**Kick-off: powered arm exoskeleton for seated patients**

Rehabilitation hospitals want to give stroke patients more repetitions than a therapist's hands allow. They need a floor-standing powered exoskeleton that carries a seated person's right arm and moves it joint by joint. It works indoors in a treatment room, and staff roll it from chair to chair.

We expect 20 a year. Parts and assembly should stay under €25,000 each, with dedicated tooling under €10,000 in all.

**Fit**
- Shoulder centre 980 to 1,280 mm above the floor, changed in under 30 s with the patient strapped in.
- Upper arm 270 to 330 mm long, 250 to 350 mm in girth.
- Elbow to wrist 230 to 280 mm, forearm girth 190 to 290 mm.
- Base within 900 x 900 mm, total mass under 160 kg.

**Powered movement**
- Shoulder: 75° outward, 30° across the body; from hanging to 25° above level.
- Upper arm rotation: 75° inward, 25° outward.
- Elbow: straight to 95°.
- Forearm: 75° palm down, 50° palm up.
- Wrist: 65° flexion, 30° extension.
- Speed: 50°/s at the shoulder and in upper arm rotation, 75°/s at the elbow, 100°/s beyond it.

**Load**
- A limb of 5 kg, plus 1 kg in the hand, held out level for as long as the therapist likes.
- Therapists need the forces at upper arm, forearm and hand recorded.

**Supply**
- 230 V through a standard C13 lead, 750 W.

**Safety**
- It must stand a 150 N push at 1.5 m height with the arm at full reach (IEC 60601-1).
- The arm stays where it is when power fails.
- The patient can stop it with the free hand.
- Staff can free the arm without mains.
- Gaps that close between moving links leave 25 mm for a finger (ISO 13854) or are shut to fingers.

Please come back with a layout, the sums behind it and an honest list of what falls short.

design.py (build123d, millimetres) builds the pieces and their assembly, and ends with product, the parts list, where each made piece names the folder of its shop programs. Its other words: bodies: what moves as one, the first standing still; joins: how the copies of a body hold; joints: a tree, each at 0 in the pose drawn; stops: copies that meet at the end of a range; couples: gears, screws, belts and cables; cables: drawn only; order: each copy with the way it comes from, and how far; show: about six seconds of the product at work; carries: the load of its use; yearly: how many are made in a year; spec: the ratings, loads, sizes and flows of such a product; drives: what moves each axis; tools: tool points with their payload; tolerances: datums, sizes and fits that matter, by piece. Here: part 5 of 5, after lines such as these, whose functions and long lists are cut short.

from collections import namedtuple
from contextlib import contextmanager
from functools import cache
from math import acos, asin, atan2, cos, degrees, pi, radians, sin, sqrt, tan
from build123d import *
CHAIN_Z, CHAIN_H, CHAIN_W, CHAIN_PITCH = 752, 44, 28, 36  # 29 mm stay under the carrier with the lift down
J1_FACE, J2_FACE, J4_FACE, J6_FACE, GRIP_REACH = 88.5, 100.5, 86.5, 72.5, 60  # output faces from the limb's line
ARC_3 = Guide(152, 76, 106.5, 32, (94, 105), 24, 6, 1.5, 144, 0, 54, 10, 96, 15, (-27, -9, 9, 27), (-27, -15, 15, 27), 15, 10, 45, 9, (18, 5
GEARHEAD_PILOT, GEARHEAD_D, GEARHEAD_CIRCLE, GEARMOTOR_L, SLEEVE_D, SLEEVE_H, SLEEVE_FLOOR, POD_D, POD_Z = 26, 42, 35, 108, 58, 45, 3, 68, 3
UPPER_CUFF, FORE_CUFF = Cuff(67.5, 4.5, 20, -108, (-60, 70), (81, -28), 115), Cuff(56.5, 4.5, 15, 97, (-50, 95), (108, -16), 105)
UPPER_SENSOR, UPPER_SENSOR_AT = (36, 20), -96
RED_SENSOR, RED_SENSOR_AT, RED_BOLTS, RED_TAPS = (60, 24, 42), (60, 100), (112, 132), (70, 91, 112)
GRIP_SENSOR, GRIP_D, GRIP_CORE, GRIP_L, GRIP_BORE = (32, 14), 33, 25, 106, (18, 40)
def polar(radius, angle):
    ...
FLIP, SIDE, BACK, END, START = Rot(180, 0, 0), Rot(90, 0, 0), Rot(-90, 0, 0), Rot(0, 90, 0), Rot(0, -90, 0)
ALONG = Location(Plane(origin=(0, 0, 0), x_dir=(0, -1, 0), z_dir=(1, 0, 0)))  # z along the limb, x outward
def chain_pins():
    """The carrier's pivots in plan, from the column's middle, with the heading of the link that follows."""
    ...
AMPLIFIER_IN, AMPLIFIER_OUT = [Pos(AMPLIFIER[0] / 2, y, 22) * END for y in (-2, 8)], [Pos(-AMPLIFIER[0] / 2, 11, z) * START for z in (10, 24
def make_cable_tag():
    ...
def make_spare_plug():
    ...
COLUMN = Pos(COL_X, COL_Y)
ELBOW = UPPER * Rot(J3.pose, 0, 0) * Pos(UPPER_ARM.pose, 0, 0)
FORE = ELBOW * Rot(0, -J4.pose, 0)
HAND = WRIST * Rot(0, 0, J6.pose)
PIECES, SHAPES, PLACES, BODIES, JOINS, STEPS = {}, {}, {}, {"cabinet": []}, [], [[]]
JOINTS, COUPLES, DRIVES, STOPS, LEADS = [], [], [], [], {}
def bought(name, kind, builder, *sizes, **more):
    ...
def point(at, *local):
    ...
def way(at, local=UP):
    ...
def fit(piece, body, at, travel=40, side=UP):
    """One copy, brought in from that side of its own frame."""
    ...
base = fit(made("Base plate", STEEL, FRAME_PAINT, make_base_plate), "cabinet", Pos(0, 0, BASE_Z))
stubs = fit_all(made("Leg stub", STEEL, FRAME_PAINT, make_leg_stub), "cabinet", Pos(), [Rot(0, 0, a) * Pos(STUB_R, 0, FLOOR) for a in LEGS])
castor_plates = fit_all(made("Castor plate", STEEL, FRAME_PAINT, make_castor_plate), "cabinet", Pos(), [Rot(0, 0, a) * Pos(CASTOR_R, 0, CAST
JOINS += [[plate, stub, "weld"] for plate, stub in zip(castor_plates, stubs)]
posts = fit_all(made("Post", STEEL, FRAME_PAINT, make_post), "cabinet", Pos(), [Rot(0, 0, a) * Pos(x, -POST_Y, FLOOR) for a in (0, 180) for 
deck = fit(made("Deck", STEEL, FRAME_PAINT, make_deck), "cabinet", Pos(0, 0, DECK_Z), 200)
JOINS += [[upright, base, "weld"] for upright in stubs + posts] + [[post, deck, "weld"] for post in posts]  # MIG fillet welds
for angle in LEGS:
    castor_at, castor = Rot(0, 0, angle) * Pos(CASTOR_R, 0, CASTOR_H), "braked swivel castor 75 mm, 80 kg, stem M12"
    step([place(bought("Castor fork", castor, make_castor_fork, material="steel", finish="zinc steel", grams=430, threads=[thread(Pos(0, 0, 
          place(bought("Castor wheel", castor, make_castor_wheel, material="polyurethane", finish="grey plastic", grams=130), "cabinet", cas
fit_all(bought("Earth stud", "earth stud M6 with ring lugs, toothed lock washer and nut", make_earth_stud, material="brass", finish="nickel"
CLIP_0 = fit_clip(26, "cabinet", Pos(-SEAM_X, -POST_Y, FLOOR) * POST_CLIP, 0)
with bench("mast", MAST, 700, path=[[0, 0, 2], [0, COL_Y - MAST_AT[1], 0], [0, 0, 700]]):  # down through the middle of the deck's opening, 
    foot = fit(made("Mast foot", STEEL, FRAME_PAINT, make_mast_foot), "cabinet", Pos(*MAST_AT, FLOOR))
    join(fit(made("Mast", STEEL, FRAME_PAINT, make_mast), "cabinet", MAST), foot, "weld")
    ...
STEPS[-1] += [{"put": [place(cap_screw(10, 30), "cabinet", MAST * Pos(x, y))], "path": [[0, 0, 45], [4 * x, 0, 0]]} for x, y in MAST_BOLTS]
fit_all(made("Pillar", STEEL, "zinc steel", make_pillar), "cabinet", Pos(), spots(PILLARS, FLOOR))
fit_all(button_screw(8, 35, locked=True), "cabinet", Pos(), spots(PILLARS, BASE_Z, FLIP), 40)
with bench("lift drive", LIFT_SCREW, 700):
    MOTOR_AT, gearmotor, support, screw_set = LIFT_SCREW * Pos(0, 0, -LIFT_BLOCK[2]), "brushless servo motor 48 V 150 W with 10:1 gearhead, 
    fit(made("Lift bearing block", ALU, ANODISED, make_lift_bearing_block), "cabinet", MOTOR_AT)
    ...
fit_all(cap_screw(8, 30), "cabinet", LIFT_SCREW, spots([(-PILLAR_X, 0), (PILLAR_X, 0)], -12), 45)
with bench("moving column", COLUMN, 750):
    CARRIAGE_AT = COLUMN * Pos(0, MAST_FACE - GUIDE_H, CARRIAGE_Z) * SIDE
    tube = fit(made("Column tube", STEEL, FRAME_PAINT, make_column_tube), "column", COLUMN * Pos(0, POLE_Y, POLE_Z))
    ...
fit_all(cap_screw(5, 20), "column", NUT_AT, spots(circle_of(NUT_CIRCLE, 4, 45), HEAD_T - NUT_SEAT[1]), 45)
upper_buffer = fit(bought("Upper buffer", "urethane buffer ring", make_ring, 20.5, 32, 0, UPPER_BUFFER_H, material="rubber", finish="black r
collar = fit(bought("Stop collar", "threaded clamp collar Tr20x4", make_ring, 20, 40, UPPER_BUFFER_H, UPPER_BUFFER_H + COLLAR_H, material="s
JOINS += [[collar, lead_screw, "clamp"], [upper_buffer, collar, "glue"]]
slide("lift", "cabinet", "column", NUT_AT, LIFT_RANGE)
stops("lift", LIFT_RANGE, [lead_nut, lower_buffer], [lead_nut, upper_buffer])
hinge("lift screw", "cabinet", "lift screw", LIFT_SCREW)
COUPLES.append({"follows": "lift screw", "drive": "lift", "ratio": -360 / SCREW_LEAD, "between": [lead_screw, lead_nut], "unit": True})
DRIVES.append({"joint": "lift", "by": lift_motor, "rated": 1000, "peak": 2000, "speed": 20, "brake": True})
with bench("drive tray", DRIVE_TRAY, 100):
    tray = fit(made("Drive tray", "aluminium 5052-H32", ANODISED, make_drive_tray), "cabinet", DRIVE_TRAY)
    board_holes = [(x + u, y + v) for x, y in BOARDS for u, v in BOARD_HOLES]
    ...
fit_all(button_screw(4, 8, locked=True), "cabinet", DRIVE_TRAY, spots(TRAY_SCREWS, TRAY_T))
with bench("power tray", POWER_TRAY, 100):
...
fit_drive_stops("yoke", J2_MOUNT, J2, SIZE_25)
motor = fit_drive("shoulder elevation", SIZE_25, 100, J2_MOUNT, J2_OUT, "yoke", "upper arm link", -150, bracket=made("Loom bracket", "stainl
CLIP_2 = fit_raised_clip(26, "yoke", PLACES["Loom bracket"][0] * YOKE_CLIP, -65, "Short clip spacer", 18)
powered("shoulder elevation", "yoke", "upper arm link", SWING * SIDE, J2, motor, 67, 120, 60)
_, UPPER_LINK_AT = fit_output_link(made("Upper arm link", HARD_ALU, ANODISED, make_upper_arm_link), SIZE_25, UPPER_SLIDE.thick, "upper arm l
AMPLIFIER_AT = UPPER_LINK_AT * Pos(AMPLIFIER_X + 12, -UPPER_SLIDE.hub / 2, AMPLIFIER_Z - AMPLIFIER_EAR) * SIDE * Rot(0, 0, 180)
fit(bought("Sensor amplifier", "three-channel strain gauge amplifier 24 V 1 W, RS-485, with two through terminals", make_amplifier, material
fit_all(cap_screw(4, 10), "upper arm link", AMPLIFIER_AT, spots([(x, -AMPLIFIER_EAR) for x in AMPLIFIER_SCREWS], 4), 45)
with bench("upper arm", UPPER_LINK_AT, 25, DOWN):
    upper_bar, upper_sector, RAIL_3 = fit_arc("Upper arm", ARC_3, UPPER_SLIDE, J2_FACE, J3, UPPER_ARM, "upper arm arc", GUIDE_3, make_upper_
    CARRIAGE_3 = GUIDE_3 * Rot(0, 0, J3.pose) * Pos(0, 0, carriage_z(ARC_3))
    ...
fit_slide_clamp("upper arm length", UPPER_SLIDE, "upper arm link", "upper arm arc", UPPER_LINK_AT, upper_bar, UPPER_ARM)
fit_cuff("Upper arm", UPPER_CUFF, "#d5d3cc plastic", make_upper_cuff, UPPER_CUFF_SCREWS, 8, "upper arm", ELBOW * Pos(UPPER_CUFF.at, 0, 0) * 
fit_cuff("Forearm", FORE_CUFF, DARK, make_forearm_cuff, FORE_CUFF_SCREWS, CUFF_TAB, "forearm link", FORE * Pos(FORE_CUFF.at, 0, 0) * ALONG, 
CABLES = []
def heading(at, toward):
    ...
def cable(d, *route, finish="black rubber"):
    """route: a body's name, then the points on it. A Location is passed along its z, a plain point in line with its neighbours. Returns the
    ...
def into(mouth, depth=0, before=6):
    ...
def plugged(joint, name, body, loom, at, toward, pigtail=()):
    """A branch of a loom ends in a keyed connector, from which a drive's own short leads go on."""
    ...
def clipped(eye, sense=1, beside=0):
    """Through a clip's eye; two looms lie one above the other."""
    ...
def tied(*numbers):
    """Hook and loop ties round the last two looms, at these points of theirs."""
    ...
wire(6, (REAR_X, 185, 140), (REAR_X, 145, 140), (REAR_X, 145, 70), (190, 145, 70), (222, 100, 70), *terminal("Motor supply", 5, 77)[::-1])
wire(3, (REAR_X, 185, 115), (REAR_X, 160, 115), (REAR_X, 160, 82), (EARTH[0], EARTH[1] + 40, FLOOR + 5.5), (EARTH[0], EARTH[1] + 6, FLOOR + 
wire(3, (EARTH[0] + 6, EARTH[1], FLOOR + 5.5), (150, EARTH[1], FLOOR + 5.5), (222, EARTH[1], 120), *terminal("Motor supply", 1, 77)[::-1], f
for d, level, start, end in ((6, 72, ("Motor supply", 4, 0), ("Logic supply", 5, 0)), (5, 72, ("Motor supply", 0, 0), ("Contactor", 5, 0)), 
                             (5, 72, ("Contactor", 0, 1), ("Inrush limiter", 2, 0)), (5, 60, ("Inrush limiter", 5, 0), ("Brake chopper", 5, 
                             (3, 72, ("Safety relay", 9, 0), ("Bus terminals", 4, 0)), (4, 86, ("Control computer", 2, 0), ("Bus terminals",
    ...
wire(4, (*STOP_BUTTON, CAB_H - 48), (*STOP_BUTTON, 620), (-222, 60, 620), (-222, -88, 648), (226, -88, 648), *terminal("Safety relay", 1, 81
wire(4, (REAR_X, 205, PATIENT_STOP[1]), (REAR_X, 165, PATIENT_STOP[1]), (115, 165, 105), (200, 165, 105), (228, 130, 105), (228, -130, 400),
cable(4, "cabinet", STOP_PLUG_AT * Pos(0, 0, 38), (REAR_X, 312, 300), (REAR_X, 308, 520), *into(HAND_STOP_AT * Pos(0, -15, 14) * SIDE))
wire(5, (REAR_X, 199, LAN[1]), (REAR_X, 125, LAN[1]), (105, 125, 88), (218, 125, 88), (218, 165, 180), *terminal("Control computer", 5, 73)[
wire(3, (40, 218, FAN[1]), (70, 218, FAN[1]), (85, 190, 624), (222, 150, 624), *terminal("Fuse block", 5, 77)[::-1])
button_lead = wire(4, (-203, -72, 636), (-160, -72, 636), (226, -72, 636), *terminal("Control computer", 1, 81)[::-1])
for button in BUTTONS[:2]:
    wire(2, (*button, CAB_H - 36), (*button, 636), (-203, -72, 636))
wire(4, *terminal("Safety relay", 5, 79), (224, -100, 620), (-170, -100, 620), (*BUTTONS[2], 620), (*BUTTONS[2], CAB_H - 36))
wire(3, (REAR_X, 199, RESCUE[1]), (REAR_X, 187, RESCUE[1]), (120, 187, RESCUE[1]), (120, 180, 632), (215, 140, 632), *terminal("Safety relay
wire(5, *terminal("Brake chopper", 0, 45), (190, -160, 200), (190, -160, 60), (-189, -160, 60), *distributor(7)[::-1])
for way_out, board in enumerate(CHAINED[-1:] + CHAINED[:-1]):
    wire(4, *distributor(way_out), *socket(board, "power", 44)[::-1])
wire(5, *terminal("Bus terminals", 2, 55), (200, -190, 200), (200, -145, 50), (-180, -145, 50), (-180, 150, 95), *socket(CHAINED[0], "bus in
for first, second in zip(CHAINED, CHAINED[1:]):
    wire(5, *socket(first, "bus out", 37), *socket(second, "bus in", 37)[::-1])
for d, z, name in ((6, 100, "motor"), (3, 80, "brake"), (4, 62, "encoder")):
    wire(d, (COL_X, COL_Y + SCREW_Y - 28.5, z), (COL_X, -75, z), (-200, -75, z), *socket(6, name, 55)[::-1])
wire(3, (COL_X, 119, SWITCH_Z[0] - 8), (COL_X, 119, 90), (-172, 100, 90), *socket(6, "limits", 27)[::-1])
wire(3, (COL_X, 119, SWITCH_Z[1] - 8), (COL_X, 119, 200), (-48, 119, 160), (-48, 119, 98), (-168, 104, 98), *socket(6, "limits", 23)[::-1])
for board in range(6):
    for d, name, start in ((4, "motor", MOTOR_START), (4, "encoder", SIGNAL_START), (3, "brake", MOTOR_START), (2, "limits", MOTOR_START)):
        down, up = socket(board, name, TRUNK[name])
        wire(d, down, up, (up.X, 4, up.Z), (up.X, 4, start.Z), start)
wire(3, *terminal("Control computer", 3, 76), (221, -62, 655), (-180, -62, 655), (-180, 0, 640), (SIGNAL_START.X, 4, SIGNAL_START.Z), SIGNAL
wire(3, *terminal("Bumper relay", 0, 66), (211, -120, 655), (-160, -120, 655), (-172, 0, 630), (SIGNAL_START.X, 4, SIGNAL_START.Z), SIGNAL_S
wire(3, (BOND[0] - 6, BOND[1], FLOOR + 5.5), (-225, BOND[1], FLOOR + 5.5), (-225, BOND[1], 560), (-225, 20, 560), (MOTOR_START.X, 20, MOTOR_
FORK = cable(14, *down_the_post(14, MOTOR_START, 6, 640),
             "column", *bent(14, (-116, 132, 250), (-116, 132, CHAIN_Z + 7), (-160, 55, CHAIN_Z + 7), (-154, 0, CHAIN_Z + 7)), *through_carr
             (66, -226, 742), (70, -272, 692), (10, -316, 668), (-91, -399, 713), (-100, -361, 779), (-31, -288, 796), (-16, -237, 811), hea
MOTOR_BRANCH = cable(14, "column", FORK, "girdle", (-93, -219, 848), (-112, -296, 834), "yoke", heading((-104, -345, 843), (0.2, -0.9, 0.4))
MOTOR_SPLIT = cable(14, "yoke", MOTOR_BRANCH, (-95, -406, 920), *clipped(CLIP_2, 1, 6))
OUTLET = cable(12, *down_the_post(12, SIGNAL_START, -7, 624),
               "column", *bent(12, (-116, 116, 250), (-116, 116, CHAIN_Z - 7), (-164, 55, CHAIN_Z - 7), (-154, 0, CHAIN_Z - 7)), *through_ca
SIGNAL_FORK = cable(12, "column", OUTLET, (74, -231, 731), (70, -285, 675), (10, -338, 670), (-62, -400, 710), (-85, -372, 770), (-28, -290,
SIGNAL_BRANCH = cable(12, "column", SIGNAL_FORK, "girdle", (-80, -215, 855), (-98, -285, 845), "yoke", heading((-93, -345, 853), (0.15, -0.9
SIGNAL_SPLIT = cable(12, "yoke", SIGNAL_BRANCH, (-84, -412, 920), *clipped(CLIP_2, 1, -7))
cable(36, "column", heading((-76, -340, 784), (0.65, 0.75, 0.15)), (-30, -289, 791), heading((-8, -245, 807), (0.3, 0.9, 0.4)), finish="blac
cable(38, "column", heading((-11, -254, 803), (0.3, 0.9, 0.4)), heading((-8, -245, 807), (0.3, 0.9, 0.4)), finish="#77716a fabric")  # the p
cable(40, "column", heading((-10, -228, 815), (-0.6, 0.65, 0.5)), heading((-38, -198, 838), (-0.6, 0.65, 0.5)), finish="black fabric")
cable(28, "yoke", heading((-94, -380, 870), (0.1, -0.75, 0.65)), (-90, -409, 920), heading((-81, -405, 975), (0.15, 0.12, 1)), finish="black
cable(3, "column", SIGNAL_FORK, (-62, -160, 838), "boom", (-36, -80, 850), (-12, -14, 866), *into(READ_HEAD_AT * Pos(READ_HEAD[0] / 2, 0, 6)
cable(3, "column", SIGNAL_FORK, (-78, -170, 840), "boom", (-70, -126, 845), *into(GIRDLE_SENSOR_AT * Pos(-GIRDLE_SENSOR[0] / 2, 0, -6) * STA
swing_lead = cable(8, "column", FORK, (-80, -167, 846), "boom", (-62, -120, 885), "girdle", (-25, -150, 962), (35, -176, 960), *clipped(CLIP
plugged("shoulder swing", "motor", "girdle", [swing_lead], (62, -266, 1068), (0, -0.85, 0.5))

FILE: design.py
plugged("shoulder swing", "encoder", "girdle", [swing_lead], (72, -266, 1090), (0, -0.7, 0.7))
plugged("shoulder elevation", "motor", "yoke", [MOTOR_BRANCH, (-88, -384, 868)], (-66, -357, 888), (0.36, 0.93, 0), [(-42, -284, 915)])
plugged("shoulder elevation", "encoder", "yoke", [SIGNAL_BRANCH, (-90, -372, 876)], (-85, -348, 894), (0.15, 1, 0), [(-77, -282, 918)])
CARRIER_END = heading(point(COLUMN, *chain_pins()[-1][:2], CHAIN_Z - 7), (1, 0, 0))
cable(3.5, "column", OUTLET, CARRIER_END, (71, -217, 735), (5, -251, 710), (-120, -304, 674), (-209, -348, 742), (-142, -301, 826),
      "girdle", (-21, -265, 874), (19, -342, 868), "upper arm link", *into(AMPLIFIER_AT * AMPLIFIER_IN[0], 3))
cable(3.5, "column", OUTLET, CARRIER_END, (71, -221, 734), (28, -252, 699), (-116, -331, 694), (-204, -373, 752), (-143, -322, 831),
      "girdle", (-17, -279, 864), (32, -340, 860), "upper arm link", *into(AMPLIFIER_AT * AMPLIFIER_IN[1], 3))
sensor_lead, bumper_lead = ([s * FLIP for s in into(AMPLIFIER_AT * mouth, 3)[::-1]] for mouth in AMPLIFIER_OUT)
cable(3, "upper arm link", *sensor_lead, (-17, -483, 924), (-82, -475, 912), (-141, -561, 947), "upper arm", (-110, -552, 1004), *into(SENSOR_AT * Rot(0, 0, 270) * Pos(UPPER_SENSOR[0] / 2, 0, -5) * END))
cable(2, "column", heading((-144, -117, CHAIN_Z + CHAIN_H / 2 + 1), (0.3, 0, 1)), (-128, -124, 795), (-66, -182, 836), finish="#6b675e plastic")  # a cord that ties the looms back; it is unhooked to swing the boom

# The bumpers' two cores pass through the amplifier. Between the bumpers they are stuck to the sector, clear of bar and guard
SECTOR_3, BUMPER_LEAD_R = PLACES["Upper arm sector"][0], 96.5
cable(2.5, "upper arm link", *bumper_lead, point(SECTOR_3, *polar(112, 62), -38), point(SECTOR_3, *polar(124, 84), -62), "upper arm arc", *into(SECTOR_3 * Pos(*polar(ARC_3.rail, ARC_3.half + 4), -3) * FLIP, 0, 12))
cable(2.5, "upper arm arc", *[SECTOR_3 * Rot(0, 0, ARC_3.half * k / 4) * Pos(BUMPER_LEAD_R, 0, -1.4) * BACK for k in range(-4, 5)])

# The upper arm and the forearm. The looms across the shoulder are 560 long, and those along the forearm 345;
# on the longest settings and with bends of three diameters, the ends of the travel ask for 490 and 285.
arm_power = cable(10, "yoke", MOTOR_SPLIT, (-241, -514, 1078), (-226, -548, 1111), (-184, -547, 1127), "upper arm", (-115, -446, 1103), (-61, -454, 1122), *clipped(CLIP_4, -1, 5))
arm_signals = cable(10, "yoke", SIGNAL_SPLIT, (-234, -521, 1074), (-222, -558, 1103), (-180, -556, 1123), "upper arm", (-102, -457, 1102), (-56, -466, 1109), *clipped(CLIP_4, -1, -5))
tied(1, 3)
plugged("arm rotation", "motor", "upper arm", [arm_power], (-80, -538, 1143), (-0.95, 0.25, -0.1), [(-140, -511, 1110)])
plugged("arm rotation", "encoder", "upper arm", [arm_signals], (-88, -548, 1134), (-1, 0.05, 0), [(-153, -539, 1115)])
plugged("elbow", "motor", "upper arm", [arm_power], (-71, -574, 1155), (-0.3, -0.85, 0.45), [(-99, -644, 1166)])
plugged("elbow", "encoder", "upper arm", [arm_signals], (-63, -587, 1180), (-0.7, -0.6, 0.4), [(-117, -630, 1183)])
elbow_power = cable(7, "upper arm", arm_power, (-52, -536, 1142), (-41, -542, 1174), "forearm link", (0, -547, 1213), (10, -583, 1216), *clipped(CLIP_3, -1, 3.5))
elbow_signals = cable(7, "upper arm", arm_signals, (-53, -545, 1144), (-42, -547, 1182), "forearm link", (2, -557, 1206), (13, -590, 1202), *clipped(CLIP_3, -1, -3.5))
fore_power = cable(7, "forearm link", elbow_power, (-108, -706, 1180), (-139, -706, 1214), "wrist", (-124, -662, 1249), (-48, -644, 1243), *clipped(CLIP_5, -1, 3.5))
fore_signals = cable(7, "forearm link", elbow_signals, (-56, -670, 1190), (-118, -709, 1200), "wrist", (-129, -679, 1244), (-44, -632, 1231), *clipped(CLIP_5, -1, -3.5))
cable(3, "forearm link", elbow_signals, (-56, -648, 1186), (-67, -624, 1215), (-14, -589, 1221), *into(FORE * ALONG * Pos(RED_SENSOR_AT[0] + RED_SENSOR[0], 36, 120) * END))
plugged("forearm rotation", "motor", "wrist", [fore_power, (-16, -671, 1298)], (-41, -710, 1309), (0, -0.75, 0.7), [(-33, -758, 1352)])
plugged("forearm rotation", "encoder", "wrist", [fore_signals], (-14, -683, 1314), (0, -0.65, 0.75), [(-17, -730, 1356)])
plugged("wrist flexion", "motor", "wrist", [fore_power, (20, -642, 1293), (68, -622, 1282)], (108, -614, 1259), (0.85, 0.1, -0.5))
plugged("wrist flexion", "encoder", "wrist", [fore_signals, (23, -643, 1286), (75, -612, 1270)], (130, -594, 1244), (0.9, 0.2, -0.35))
cable(3, "wrist", fore_signals, point(POD_AT, 45, -37, 35), *[point(POD_AT, *polar(SLEEVE_D / 2 + 3, a), POD_Z - 5) for a in (30, 80, 130, 180)], (73, -686, 1214), (149, -638, 1225), (195, -650, 1227),
      "hand", (217, -703, 1225), *into(GRIP_SENSOR_AT * Rot(0, 0, 270) * Pos(GRIP_SENSOR[0] / 2, 0, -3) * END))  # the grip's lead goes round the foot of the pod
tag = heading((27, -642, 1320), (-0.65, 0.65, -0.4))
spare = cable(3, "wrist", fore_power, (25, -679, 1288), (43, -671, 1312), tag, heading((19, -635, 1314), (-0.6, 0.5, -0.6)))  # a spare lead, dead at both ends
fit(bought("Spare plug", "four-pole plug M8 on its lead", make_spare_plug, material="plastic", finish="#b9b4a4 plastic", grams=5), "wrist", spare, 20)
fit(bought("Cable tag", "blank flag marker 10 x 22 for a 3 mm cable", make_cable_tag, material="nylon", finish="grey plastic", grams=0.3), "wrist", Location(Plane(tag.position, (0.3, -0.3, -0.975), way(tag))), 20, (1, 0, 0))


@cache
def shape_of(piece):
    builder, sizes = SHAPES[piece]
    return builder(*sizes)


def copies(piece):
    return [at * shape_of(piece) for at in PLACES[piece]]


def from_the_floor(joints):
    """Each joint after the one that carries it."""
    done, standing = [], {"cabinet"}
    while len(done) < len(joints):
        done += [j for j in joints if j["on"] in standing and j["moves"] not in standing]
        standing |= {j["moves"] for j in done}
    return done


if __name__ == "__main__":
    assembly = Compound(children=[
        *copies("Base plate"),  # Base plate
        *copies("Leg stub"),  # Leg stub
        *copies("Castor plate"),  # Castor plate
        *copies("Post"),  # Post
        *copies("Deck"),  # Deck
        *copies("Castor fork"),  # Castor fork
        *copies("Castor wheel"),  # Castor wheel
        *copies("Earth stud"),  # Earth stud
        *copies("Loom clip 26 M4"),  # Loom clip 26 M4
        *copies("Button screw M4x8, thread lock"),  # Button screw M4x8, thread lock
        *copies("Mast foot"),  # Mast foot
        *copies("Mast"),  # Mast
        *copies("Lift rail"),  # Lift rail
        *copies("Cap screw M5x16, thread lock"),  # Cap screw M5x16, thread lock
        *copies("Limit switch"),  # Limit switch
        *copies("Cap screw M4x10, thread lock"),  # Cap screw M4x10, thread lock
        *copies("Cap screw M10x30, thread lock"),  # Cap screw M10x30, thread lock
        *copies("Pillar"),  # Pillar
        *copies("Button screw M8x35, thread lock"),  # Button screw M8x35, thread lock
        *copies("Lift bearing block"),  # Lift bearing block
        *copies("Lift motor"),  # Lift motor
        *copies("Lift motor output"),  # Lift motor output
        *copies("Cap screw M5x25, thread lock"),  # Cap screw M5x25, thread lock
        *copies("Screw support"),  # Screw support
        *copies("Screw support sleeve"),  # Screw support sleeve
        *copies("Lower buffer"),  # Lower buffer
        *copies("Lead screw"),  # Lead screw
        *copies("Lead nut"),  # Lead nut
        *copies("Cap screw M8x30, thread lock"),  # Cap screw M8x30, thread lock
        *copies("Column tube"),  # Column tube
        *copies("Lift carriage"),  # Lift carriage
        *copies("Nut bracket"),  # Nut bracket
        *copies("Column head"),  # Column head
        *copies("Guide block"),  # Guide block
        *copies("Cap screw M5x20, thread lock"),  # Cap screw M5x20, thread lock
        *copies("Upper buffer"),  # Upper buffer
        *copies("Stop collar"),  # Stop collar
        *copies("Drive tray"),  # Drive tray
        *copies("Standoff"),  # Standoff
        *copies("Drive board"),  # Drive board
        *copies("Button screw M3x6"),  # Button screw M3x6
        *copies("Distribution block"),  # Distribution block
        *copies("Power tray"),  # Power tray
        *copies("Motor supply"),  # Motor supply
        *copies("Logic supply"),  # Logic supply
        *copies("Control computer"),  # Control computer
        *copies("Brake chopper"),  # Brake chopper
        *copies("Contactor"),  # Contactor
        *copies("Safety relay"),  # Safety relay
        *copies("Inrush limiter"),  # Inrush limiter
        *copies("Bumper relay"),  # Bumper relay
        *copies("Bus terminals"),  # Bus terminals
        *copies("Fuse block"),  # Fuse block
        *copies("Back-up unit"),  # Back-up unit
        *copies("Cabinet top"),  # Cabinet top
        *copies("Lid block"),  # Lid block
        *copies("Stop button"),  # Stop button
        *copies("Panel nut"),  # Panel nut
        *copies("Push button"),  # Push button
        *copies("Release button"),  # Release button
        *copies("Button screw M4x12"),  # Button screw M4x12
        *copies("Column cover"),  # Column cover
        *copies("Column cover with outlet"),  # Column cover with outlet
        *copies("Edge grommet"),  # Edge grommet
        *copies("Cable carrier"),  # Cable carrier
        *copies("Button screw M5x10"),  # Button screw M5x10
        *copies("Button screw M4x10"),  # Button screw M4x10
        *copies("Left shell"),  # Left shell
        *copies("Button screw M4x8"),  # Button screw M4x8
        *copies("Right shell"),  # Right shell
        *copies("Front panel"),  # Front panel
        *copies("Rear panel"),  # Rear panel
        *copies("Mains inlet"),  # Mains inlet
        *copies("Fan"),  # Fan
        *copies("Network socket"),  # Network socket
        *copies("Rescue switch"),  # Rescue switch
        *copies("Hand stop socket"),  # Hand stop socket
        *copies("Hand stop holder"),  # Hand stop holder
        *copies("Hand stop plug"),  # Hand stop plug
        *copies("Hand stop switch"),  # Hand stop switch
        *copies("Boom spindle"),  # Boom spindle
        *copies("Cap screw M8x16, thread lock"),  # Cap screw M8x16, thread lock
        *copies("Cap screw M6x10, thread lock"),  # Cap screw M6x10, thread lock
        *copies("Boom scale"),  # Boom scale
        *copies("Boom beam"),  # Boom beam
        *copies("Boom hub"),  # Boom hub
        *copies("Cap screw M6x25, thread lock"),  # Cap screw M6x25, thread lock
        *copies("Boom bearing inner ring"),  # Boom bearing inner ring
        *copies("Boom bearing outer ring"),  # Boom bearing outer ring
        *copies("Boom bearing spacer"),  # Boom bearing spacer
        *copies("Bearing retainer"),  # Bearing retainer
        *copies("Boom clamp"),  # Boom clamp
        *copies("Clamp lining"),  # Clamp lining
        *copies("Tip block"),  # Tip block
        *copies("Cap screw M8x40, thread lock"),  # Cap screw M8x40, thread lock
        *copies("Pan spacer"),  # Pan spacer
        *copies("Boom pan"),  # Boom pan
        *copies("Boom sensor"),  # Boom sensor
        *copies("Button screw M3x8"),  # Button screw M3x8
        *copies("Button screw M5x10, thread lock"),  # Button screw M5x10, thread lock
        *copies("Cover buffer"),  # Cover buffer
        *copies("Boom locknut, thread lock"),  # Boom locknut, thread lock
        *copies("Boom cover"),  # Boom cover
        *copies("Boom cap"),  # Boom cap
        *copies("Cap washer"),  # Cap washer
        *copies("Button screw M6x20, thread lock"),  # Button screw M6x20, thread lock
        *copies("Button screw M4x20, thread lock"),  # Button screw M4x20, thread lock
        *copies("Lock sleeve"),  # Lock sleeve
        *copies("Knob thrust bearing"),  # Knob thrust bearing
        *copies("Boom lock knob"),  # Boom lock knob
        *copies("Girdle bearing inner ring"),  # Girdle bearing inner ring
        *copies("Girdle bearing outer ring"),  # Girdle bearing outer ring
        *copies("Girdle bearing spacer"),  # Girdle bearing spacer
        *copies("Dowel 6x16"),  # Dowel 6x16
        *copies("Girdle quadrant"),  # Girdle quadrant
        *copies("Cap screw M5x12, thread lock"),  # Cap screw M5x12, thread lock
        *copies("Girdle spindle"),  # Girdle spindle
        *copies("Girdle locknut, thread lock"),  # Girdle locknut, thread lock
        *copies("Girdle magnet"),  # Girdle magnet
        *copies("Girdle sensor"),  # Girdle sensor
        *copies("Cap screw M4x12, thread lock"),  # Cap screw M4x12, thread lock
        *copies("Girdle shim"),  # Girdle shim
        *copies("Girdle link"),  # Girdle link
        *copies("Lock lining"),  # Lock lining
        *copies("Dowel 5x16"),  # Dowel 5x16
        *copies("Girdle riser"),  # Girdle riser
        *copies("Lock stud, thread lock"),  # Lock stud, thread lock
        *copies("Loom clip 8 M4"),  # Loom clip 8 M4
        *copies("Girdle end plate"),  # Girdle end plate
        *copies("Button screw M10x25, thread lock"),  # Button screw M10x25, thread lock
        *copies("Lock shoe"),  # Lock shoe
        *copies("Lock thrust bearing"),  # Lock thrust bearing
        *copies("Girdle handle"),  # Girdle handle
        *copies("Handle bush"),  # Handle bush
        *copies("Swing drive plate"),  # Swing drive plate
        *copies("Padded stop M6"),  # Padded stop M6
        *copies("Motor housing 20"),  # Motor housing 20
        *copies("Stator 20"),  # Stator 20
        *copies("Motor shaft 20"),  # Motor shaft 20
        *copies("Rotor 20"),  # Rotor 20
        *copies("Motor bearing inner ring"),  # Motor bearing inner ring
        *copies("Motor bearing outer ring"),  # Motor bearing outer ring
        *copies("Rod bush"),  # Rod bush
        *copies("Preload washer"),  # Preload washer
        *copies("End bell 20"),  # End bell 20
        *copies("Cap screw M3x25, thread lock"),  # Cap screw M3x25, thread lock
        *copies("Cable bush"),  # Cable bush
        *copies("Brake coil"),  # Brake coil
        *copies("Brake disc"),  # Brake disc
        *copies("Cap screw M3x16, thread lock"),  # Cap screw M3x16, thread lock
        *copies("O-ring 60"),  # O-ring 60
        *copies("Circular spline 20"),  # Circular spline 20
        *copies("Flexspline 20"),  # Flexspline 20
        *copies("Wave generator 20"),  # Wave generator 20
        *copies("Cap screw M3x10, thread lock"),  # Cap screw M3x10, thread lock
        *copies("Motor magnet"),  # Motor magnet
        *copies("Encoder rod 20"),  # Encoder rod 20
        *copies("Output magnet"),  # Output magnet
        *copies("Encoder spacer"),  # Encoder spacer
        *copies("Encoder board"),  # Encoder board
        *copies("Drive cap"),  # Drive cap
        *copies("Grommet 1.5"),  # Grommet 1.5
        *copies("Cap screw M2.5x10, thread lock"),  # Cap screw M2.5x10, thread lock
        *copies("Yoke top"),  # Yoke top
        *copies("Cap screw M6x12, thread lock"),  # Cap screw M6x12, thread lock
        *copies("Dowel 4x12"),  # Dowel 4x12
        *copies("Yoke side"),  # Yoke side
        *copies("Cap screw M6x20, thread lock"),  # Cap screw M6x20, thread lock
        *copies("Motor housing 25"),  # Motor housing 25
        *copies("Stator 25"),  # Stator 25
        *copies("Motor shaft 25"),  # Motor shaft 25
        *copies("Rotor 25"),  # Rotor 25
        *copies("End bell 25"),  # End bell 25
        *copies("Large brake coil"),  # Large brake coil
        *copies("Large brake disc"),  # Large brake disc
        *copies("O-ring 72"),  # O-ring 72
        *copies("Circular spline 25"),  # Circular spline 25
        *copies("Flexspline 25"),  # Flexspline 25
        *copies("Wave generator 25"),  # Wave generator 25
        *copies("Encoder rod 25"),  # Encoder rod 25
        *copies("Loom bracket"),  # Loom bracket
        *copies("Short clip spacer"),  # Short clip spacer
        *copies("Loom clip 26 M6"),  # Loom clip 26 M6
        *copies("Button screw M6x10, thread lock"),  # Button screw M6x10, thread lock
        *copies("Upper arm link"),  # Upper arm link
        *copies("Sensor amplifier"),  # Sensor amplifier
        *copies("Upper arm bar"),  # Upper arm bar
        *copies("Dowel 3x10"),  # Dowel 3x10
        *copies("Upper arm sector"),  # Upper arm sector
        *copies("Dowel 4x10"),  # Dowel 4x10
        *copies("Diamond pin"),  # Diamond pin
        *copies("Upper arm rail"),  # Upper arm rail
        *copies("Upper arm carriage"),  # Upper arm carriage
        *copies("Elbow plate"),  # Elbow plate
        *copies("Concentric roller 24"),  # Concentric roller 24
        *copies("Eccentric roller 24"),  # Eccentric roller 24
        *copies("Cap screw M4x6, thread lock"),  # Cap screw M4x6, thread lock
        *copies("Padded stop M5"),  # Padded stop M5
        *copies("Upper arm sensor"),  # Upper arm sensor
        *copies("Padded stop M4"),  # Padded stop M4
        *copies("Front bumper"),  # Front bumper
        *copies("Button screw M3x8, thread lock"),  # Button screw M3x8, thread lock
        *copies("Rear bumper"),  # Rear bumper
        *copies("Motor housing 14"),  # Motor housing 14
        *copies("Stator 14"),  # Stator 14
        *copies("Motor shaft 14"),  # Motor shaft 14
        *copies("Rotor 14"),  # Rotor 14
        *copies("End bell 14"),  # End bell 14
        *copies("O-ring 44"),  # O-ring 44
        *copies("Circular spline 14"),  # Circular spline 14
        *copies("Flexspline 14"),  # Flexspline 14
        *copies("Wave generator 14"),  # Wave generator 14
        *copies("Encoder rod 14"),  # Encoder rod 14
        *copies("Cap screw M4x20, thread lock"),  # Cap screw M4x20, thread lock
        *copies("Upper arm pinion"),  # Upper arm pinion
        *copies("Cap screw M4x16, thread lock"),  # Cap screw M4x16, thread lock
        *copies("Upper arm guard"),  # Upper arm guard
        *copies("Motor housing 17"),  # Motor housing 17
        *copies("Stator 17"),  # Stator 17
        *copies("Motor shaft 17"),  # Motor shaft 17
        *copies("Rotor 17"),  # Rotor 17
        *copies("End bell 17"),  # End bell 17
        *copies("O-ring 50"),  # O-ring 50
        *copies("Circular spline 17"),  # Circular spline 17
        *copies("Flexspline 17"),  # Flexspline 17
        *copies("Wave generator 17"),  # Wave generator 17
        *copies("Encoder rod 17"),  # Encoder rod 17
        *copies("Clip spacer"),  # Clip spacer
        *copies("Loom clip 20 M6"),  # Loom clip 20 M6
        *copies("Forearm link"),  # Forearm link
        *copies("Cap screw M5x8, thread lock"),  # Cap screw M5x8, thread lock
        *copies("Loom clip 14 M6"),  # Loom clip 14 M6
        *copies("Forearm sensor"),  # Forearm sensor
        *copies("Cap screw M4x25, thread lock"),  # Cap screw M4x25, thread lock
        *copies("Forearm bar"),  # Forearm bar
        *copies("Forearm sector"),  # Forearm sector
        *copies("Forearm rail"),  # Forearm rail
        *copies("Forearm carriage"),  # Forearm carriage
        *copies("Gearhead sleeve"),  # Gearhead sleeve
        *copies("Forearm motor"),  # Forearm motor
        *copies("Forearm motor shaft"),  # Forearm motor shaft
        *copies("Motor pod"),  # Motor pod
        *copies("Grommet 2.5"),  # Grommet 2.5
        *copies("Wrist plate"),  # Wrist plate
        *copies("Concentric roller 18"),  # Concentric roller 18
        *copies("Eccentric roller 18"),  # Eccentric roller 18
        *copies("Motor housing 11"),  # Motor housing 11
        *copies("Stator 11"),  # Stator 11
        *copies("Motor shaft 11"),  # Motor shaft 11
        *copies("Rotor 11"),  # Rotor 11
        *copies("End bell 11"),  # End bell 11
        *copies("O-ring 36"),  # O-ring 36
        *copies("Circular spline 11"),  # Circular spline 11
        *copies("Flexspline 11"),  # Flexspline 11
        *copies("Wave generator 11"),  # Wave generator 11
        *copies("Encoder rod 11"),  # Encoder rod 11
        *copies("Cap screw M3x20, thread lock"),  # Cap screw M3x20, thread lock
        *copies("Hand link"),  # Hand link
        *copies("Grip sensor"),  # Grip sensor
        *copies("Grip core"),  # Grip core
        *copies("Cap screw M8x50, thread lock"),  # Cap screw M8x50, thread lock
        *copies("Grip"),  # Grip
        *copies("Stop pin, thread lock"),  # Stop pin, thread lock
        *copies("Forearm pinion"),  # Forearm pinion
        *copies("Pinion set screw, thread lock"),  # Pinion set screw, thread lock
        *copies("Forearm idler"),  # Forearm idler
        *copies("Idler bearing inner ring"),  # Idler bearing inner ring
        *copies("Idler bearing outer ring"),  # Idler bearing outer ring
        *copies("Idler stud"),  # Idler stud
        *copies("Idler washer"),  # Idler washer
        *copies("Button screw M4x10, thread lock"),  # Button screw M4x10, thread lock
        *copies("Forearm guard"),  # Forearm guard
        *copies("Loom clip 14 M3"),  # Loom clip 14 M3
        *copies("Button screw M3x10, thread lock"),  # Button screw M3x10, thread lock
        *copies("Clamp strip"),  # Clamp strip
        *copies("Guide screw, thread lock"),  # Guide screw, thread lock
        *copies("Clamp knob M6x25"),  # Clamp knob M6x25
        *copies("Plunger body 8, thread lock"),  # Plunger body 8, thread lock
        *copies("Plunger pin 8"),  # Plunger pin 8
        *copies("Knob spacer"),  # Knob spacer
        *copies("Clamp knob M6x55"),  # Clamp knob M6x55
        *copies("Plunger body 12, thread lock"),  # Plunger body 12, thread lock
        *copies("Plunger pin 12"),  # Plunger pin 12
        *copies("Upper arm cuff"),  # Upper arm cuff
        *copies("Compression limiter 8"),  # Compression limiter 8
        *copies("Insert"),  # Insert
        *copies("Dowel 4x60"),  # Dowel 4x60
        *copies("Upper arm strap"),  # Upper arm strap
        *copies("Upper arm hook tape"),  # Upper arm hook tape
        *copies("Strap washer"),  # Strap washer
        *copies("Upper arm liner tape"),  # Upper arm liner tape
        *copies("Upper arm liner"),  # Upper arm liner
        *copies("Forearm cuff"),  # Forearm cuff
        *copies("Compression limiter 22"),  # Compression limiter 22
        *copies("Forearm strap"),  # Forearm strap
        *copies("Forearm hook tape"),  # Forearm hook tape
        *copies("Cap screw M4x30, thread lock"),  # Cap screw M4x30, thread lock
        *copies("Forearm liner tape"),  # Forearm liner tape
        *copies("Forearm liner"),  # Forearm liner
        *copies("Motor connector"),  # Motor connector
        *copies("Encoder connector"),  # Encoder connector
        *copies("Spare plug"),  # Spare plug
        *copies("Cable tag"),  # Cable tag
    ])

product = {
    "name": "Upper limb rehabilitation exoskeleton",
    "yearly": 20,
    "pieces": PIECES,
    "bodies": BODIES,
    "joins": JOINS,
    "joints": from_the_floor(JOINTS),
    "stops": STOPS,

    "couples": COUPLES,
    "drives": DRIVES,
    "tools": [{"on": grip, "at": point(HAND, GRIP_REACH, 0, 0), "payload_kg": 1}, {"on": "Upper arm cuff-1", "at": point(ELBOW, UPPER_CUFF.at, 0, 0), "payload_kg": 3},
              {"on": "Forearm cuff-1", "at": point(FORE, FORE_CUFF.at, 0, 0), "payload_kg": 2}],
    "carries": [{"on": ["Upper arm cuff-1"], "newtons": 30}, {"on": ["Forearm cuff-1"], "newtons": 20}, {"on": ["Grip core-1"], "newtons": 10}],  # a limb of 5 kg, and 1 kg in the hand
    # 230 V, 2.7 A with the motors capped at 400 W together: mains inlet with switch and two fuses, to both supplies; earth to a stud of its own on the base plate.
    # A second stud earths the arm, through a core of the motor loom that ends on each motor's frame.
    # 48 V, 12.5 A: motor supply, two contactors in series, inrush limiter (10 A into the boards' 3080 uF), brake chopper, distribution block (2.5 mm2),
    # then a lead to each drive board (1 mm2), which has its own fuse.
    # 24 V, 6 A: logic supply to the fuse block, and from it to the computer (2 A), the back-up unit (2 A), the drive boards' bus with RS-485 (2 A; 0.5 A on each board),
    # the safety relay with bumper relay, contactors and enable line (3 A), the sensors' bus (0.5 A) and the fan (0.5 A). Both buses start at the computer's plugs;
    # the bus terminals add the enable and release lines to that of the boards, which goes in at one socket of each board and on from the other.
    # 5 V, 0.2 A on each drive board: its encoder. 24 V, 1.6 A on the enable line: all seven brakes, each switched on its board. Nothing else feeds them in work.
    # Stop button, the patient's stop switch and the bumper relay: two channels into the safety relay, whose contacts cut the enable line and both contactors,
    # so that all seven brakes close whatever the boards do.
    # 24 V, 1.6 A: back-up unit, the safety relay's break contact, rescue switch, front push button, release line of boards 1 to 6. After a stop or without mains, turning the switch
    # and holding the button works two relays on each board, which short the windings and only so free the brake: the arm sinks slowly and can be led by hand.
    # A break contact of switch and button lies in the safety relay's reset loop, so that the robot does not start with either stuck.
    # Drive boards 1 to 6: shoulder swing, shoulder elevation, arm rotation, elbow, forearm rotation, wrist. Three phases each (5 A at peak, which gives 1.6 N m in the largest motor; 0.5 mm2),
    # earth, brake and the winding's thermistor (on the limits socket) run in the motor loom, the encoder's four cores in the signal loom; each ends in a keyed connector beside its drive.
    # Drive board 7: lift motor, its brake, its encoder and both limit switches, which sense the carriage without touching it. Every axis knows its place at switching on.
    # The two other push buttons run the lift only while they are held; they and the network socket are inputs of the computer.
    # Sensors' bus, on the computer's second RS-485 port: the angles of boom and girdle, the upper arm's force through the sensor amplifier, and those of forearm and grip.
    # The two lengths are counted off their index holes and entered with the patient's data.
    "cables": CABLES,
    "tolerances": {"together": [["Tip block", "Girdle quadrant"]]},  # their two dowel holes are reamed through both, with the quadrant screwed on
    "order": STEPS[0],
    "show": [
        {"move": {"shoulder elevation": -70, "elbow": -55, "arm rotation": 35, "wrist flexion": -60, "lift": 60}, "seconds": 1.8},
        {"move": {"shoulder swing": -70, "shoulder elevation": -20, "elbow": -65, "forearm rotation": 70}, "seconds": 1.8},
        {"move": {"shoulder swing": 30, "elbow": 10, "arm rotation": -20, "forearm rotation": -45, "wrist flexion": -90}, "seconds": 1.8},
        {"move": {"shoulder swing": 0, "shoulder elevation": 0, "arm rotation": 0, "elbow": 0, "forearm rotation": 0, "wrist flexion": 0, "lift": 0}, "seconds": 1.4},
    ],
    "spec": {"grams": 140000, "volts": 230, "watts": 750},
}
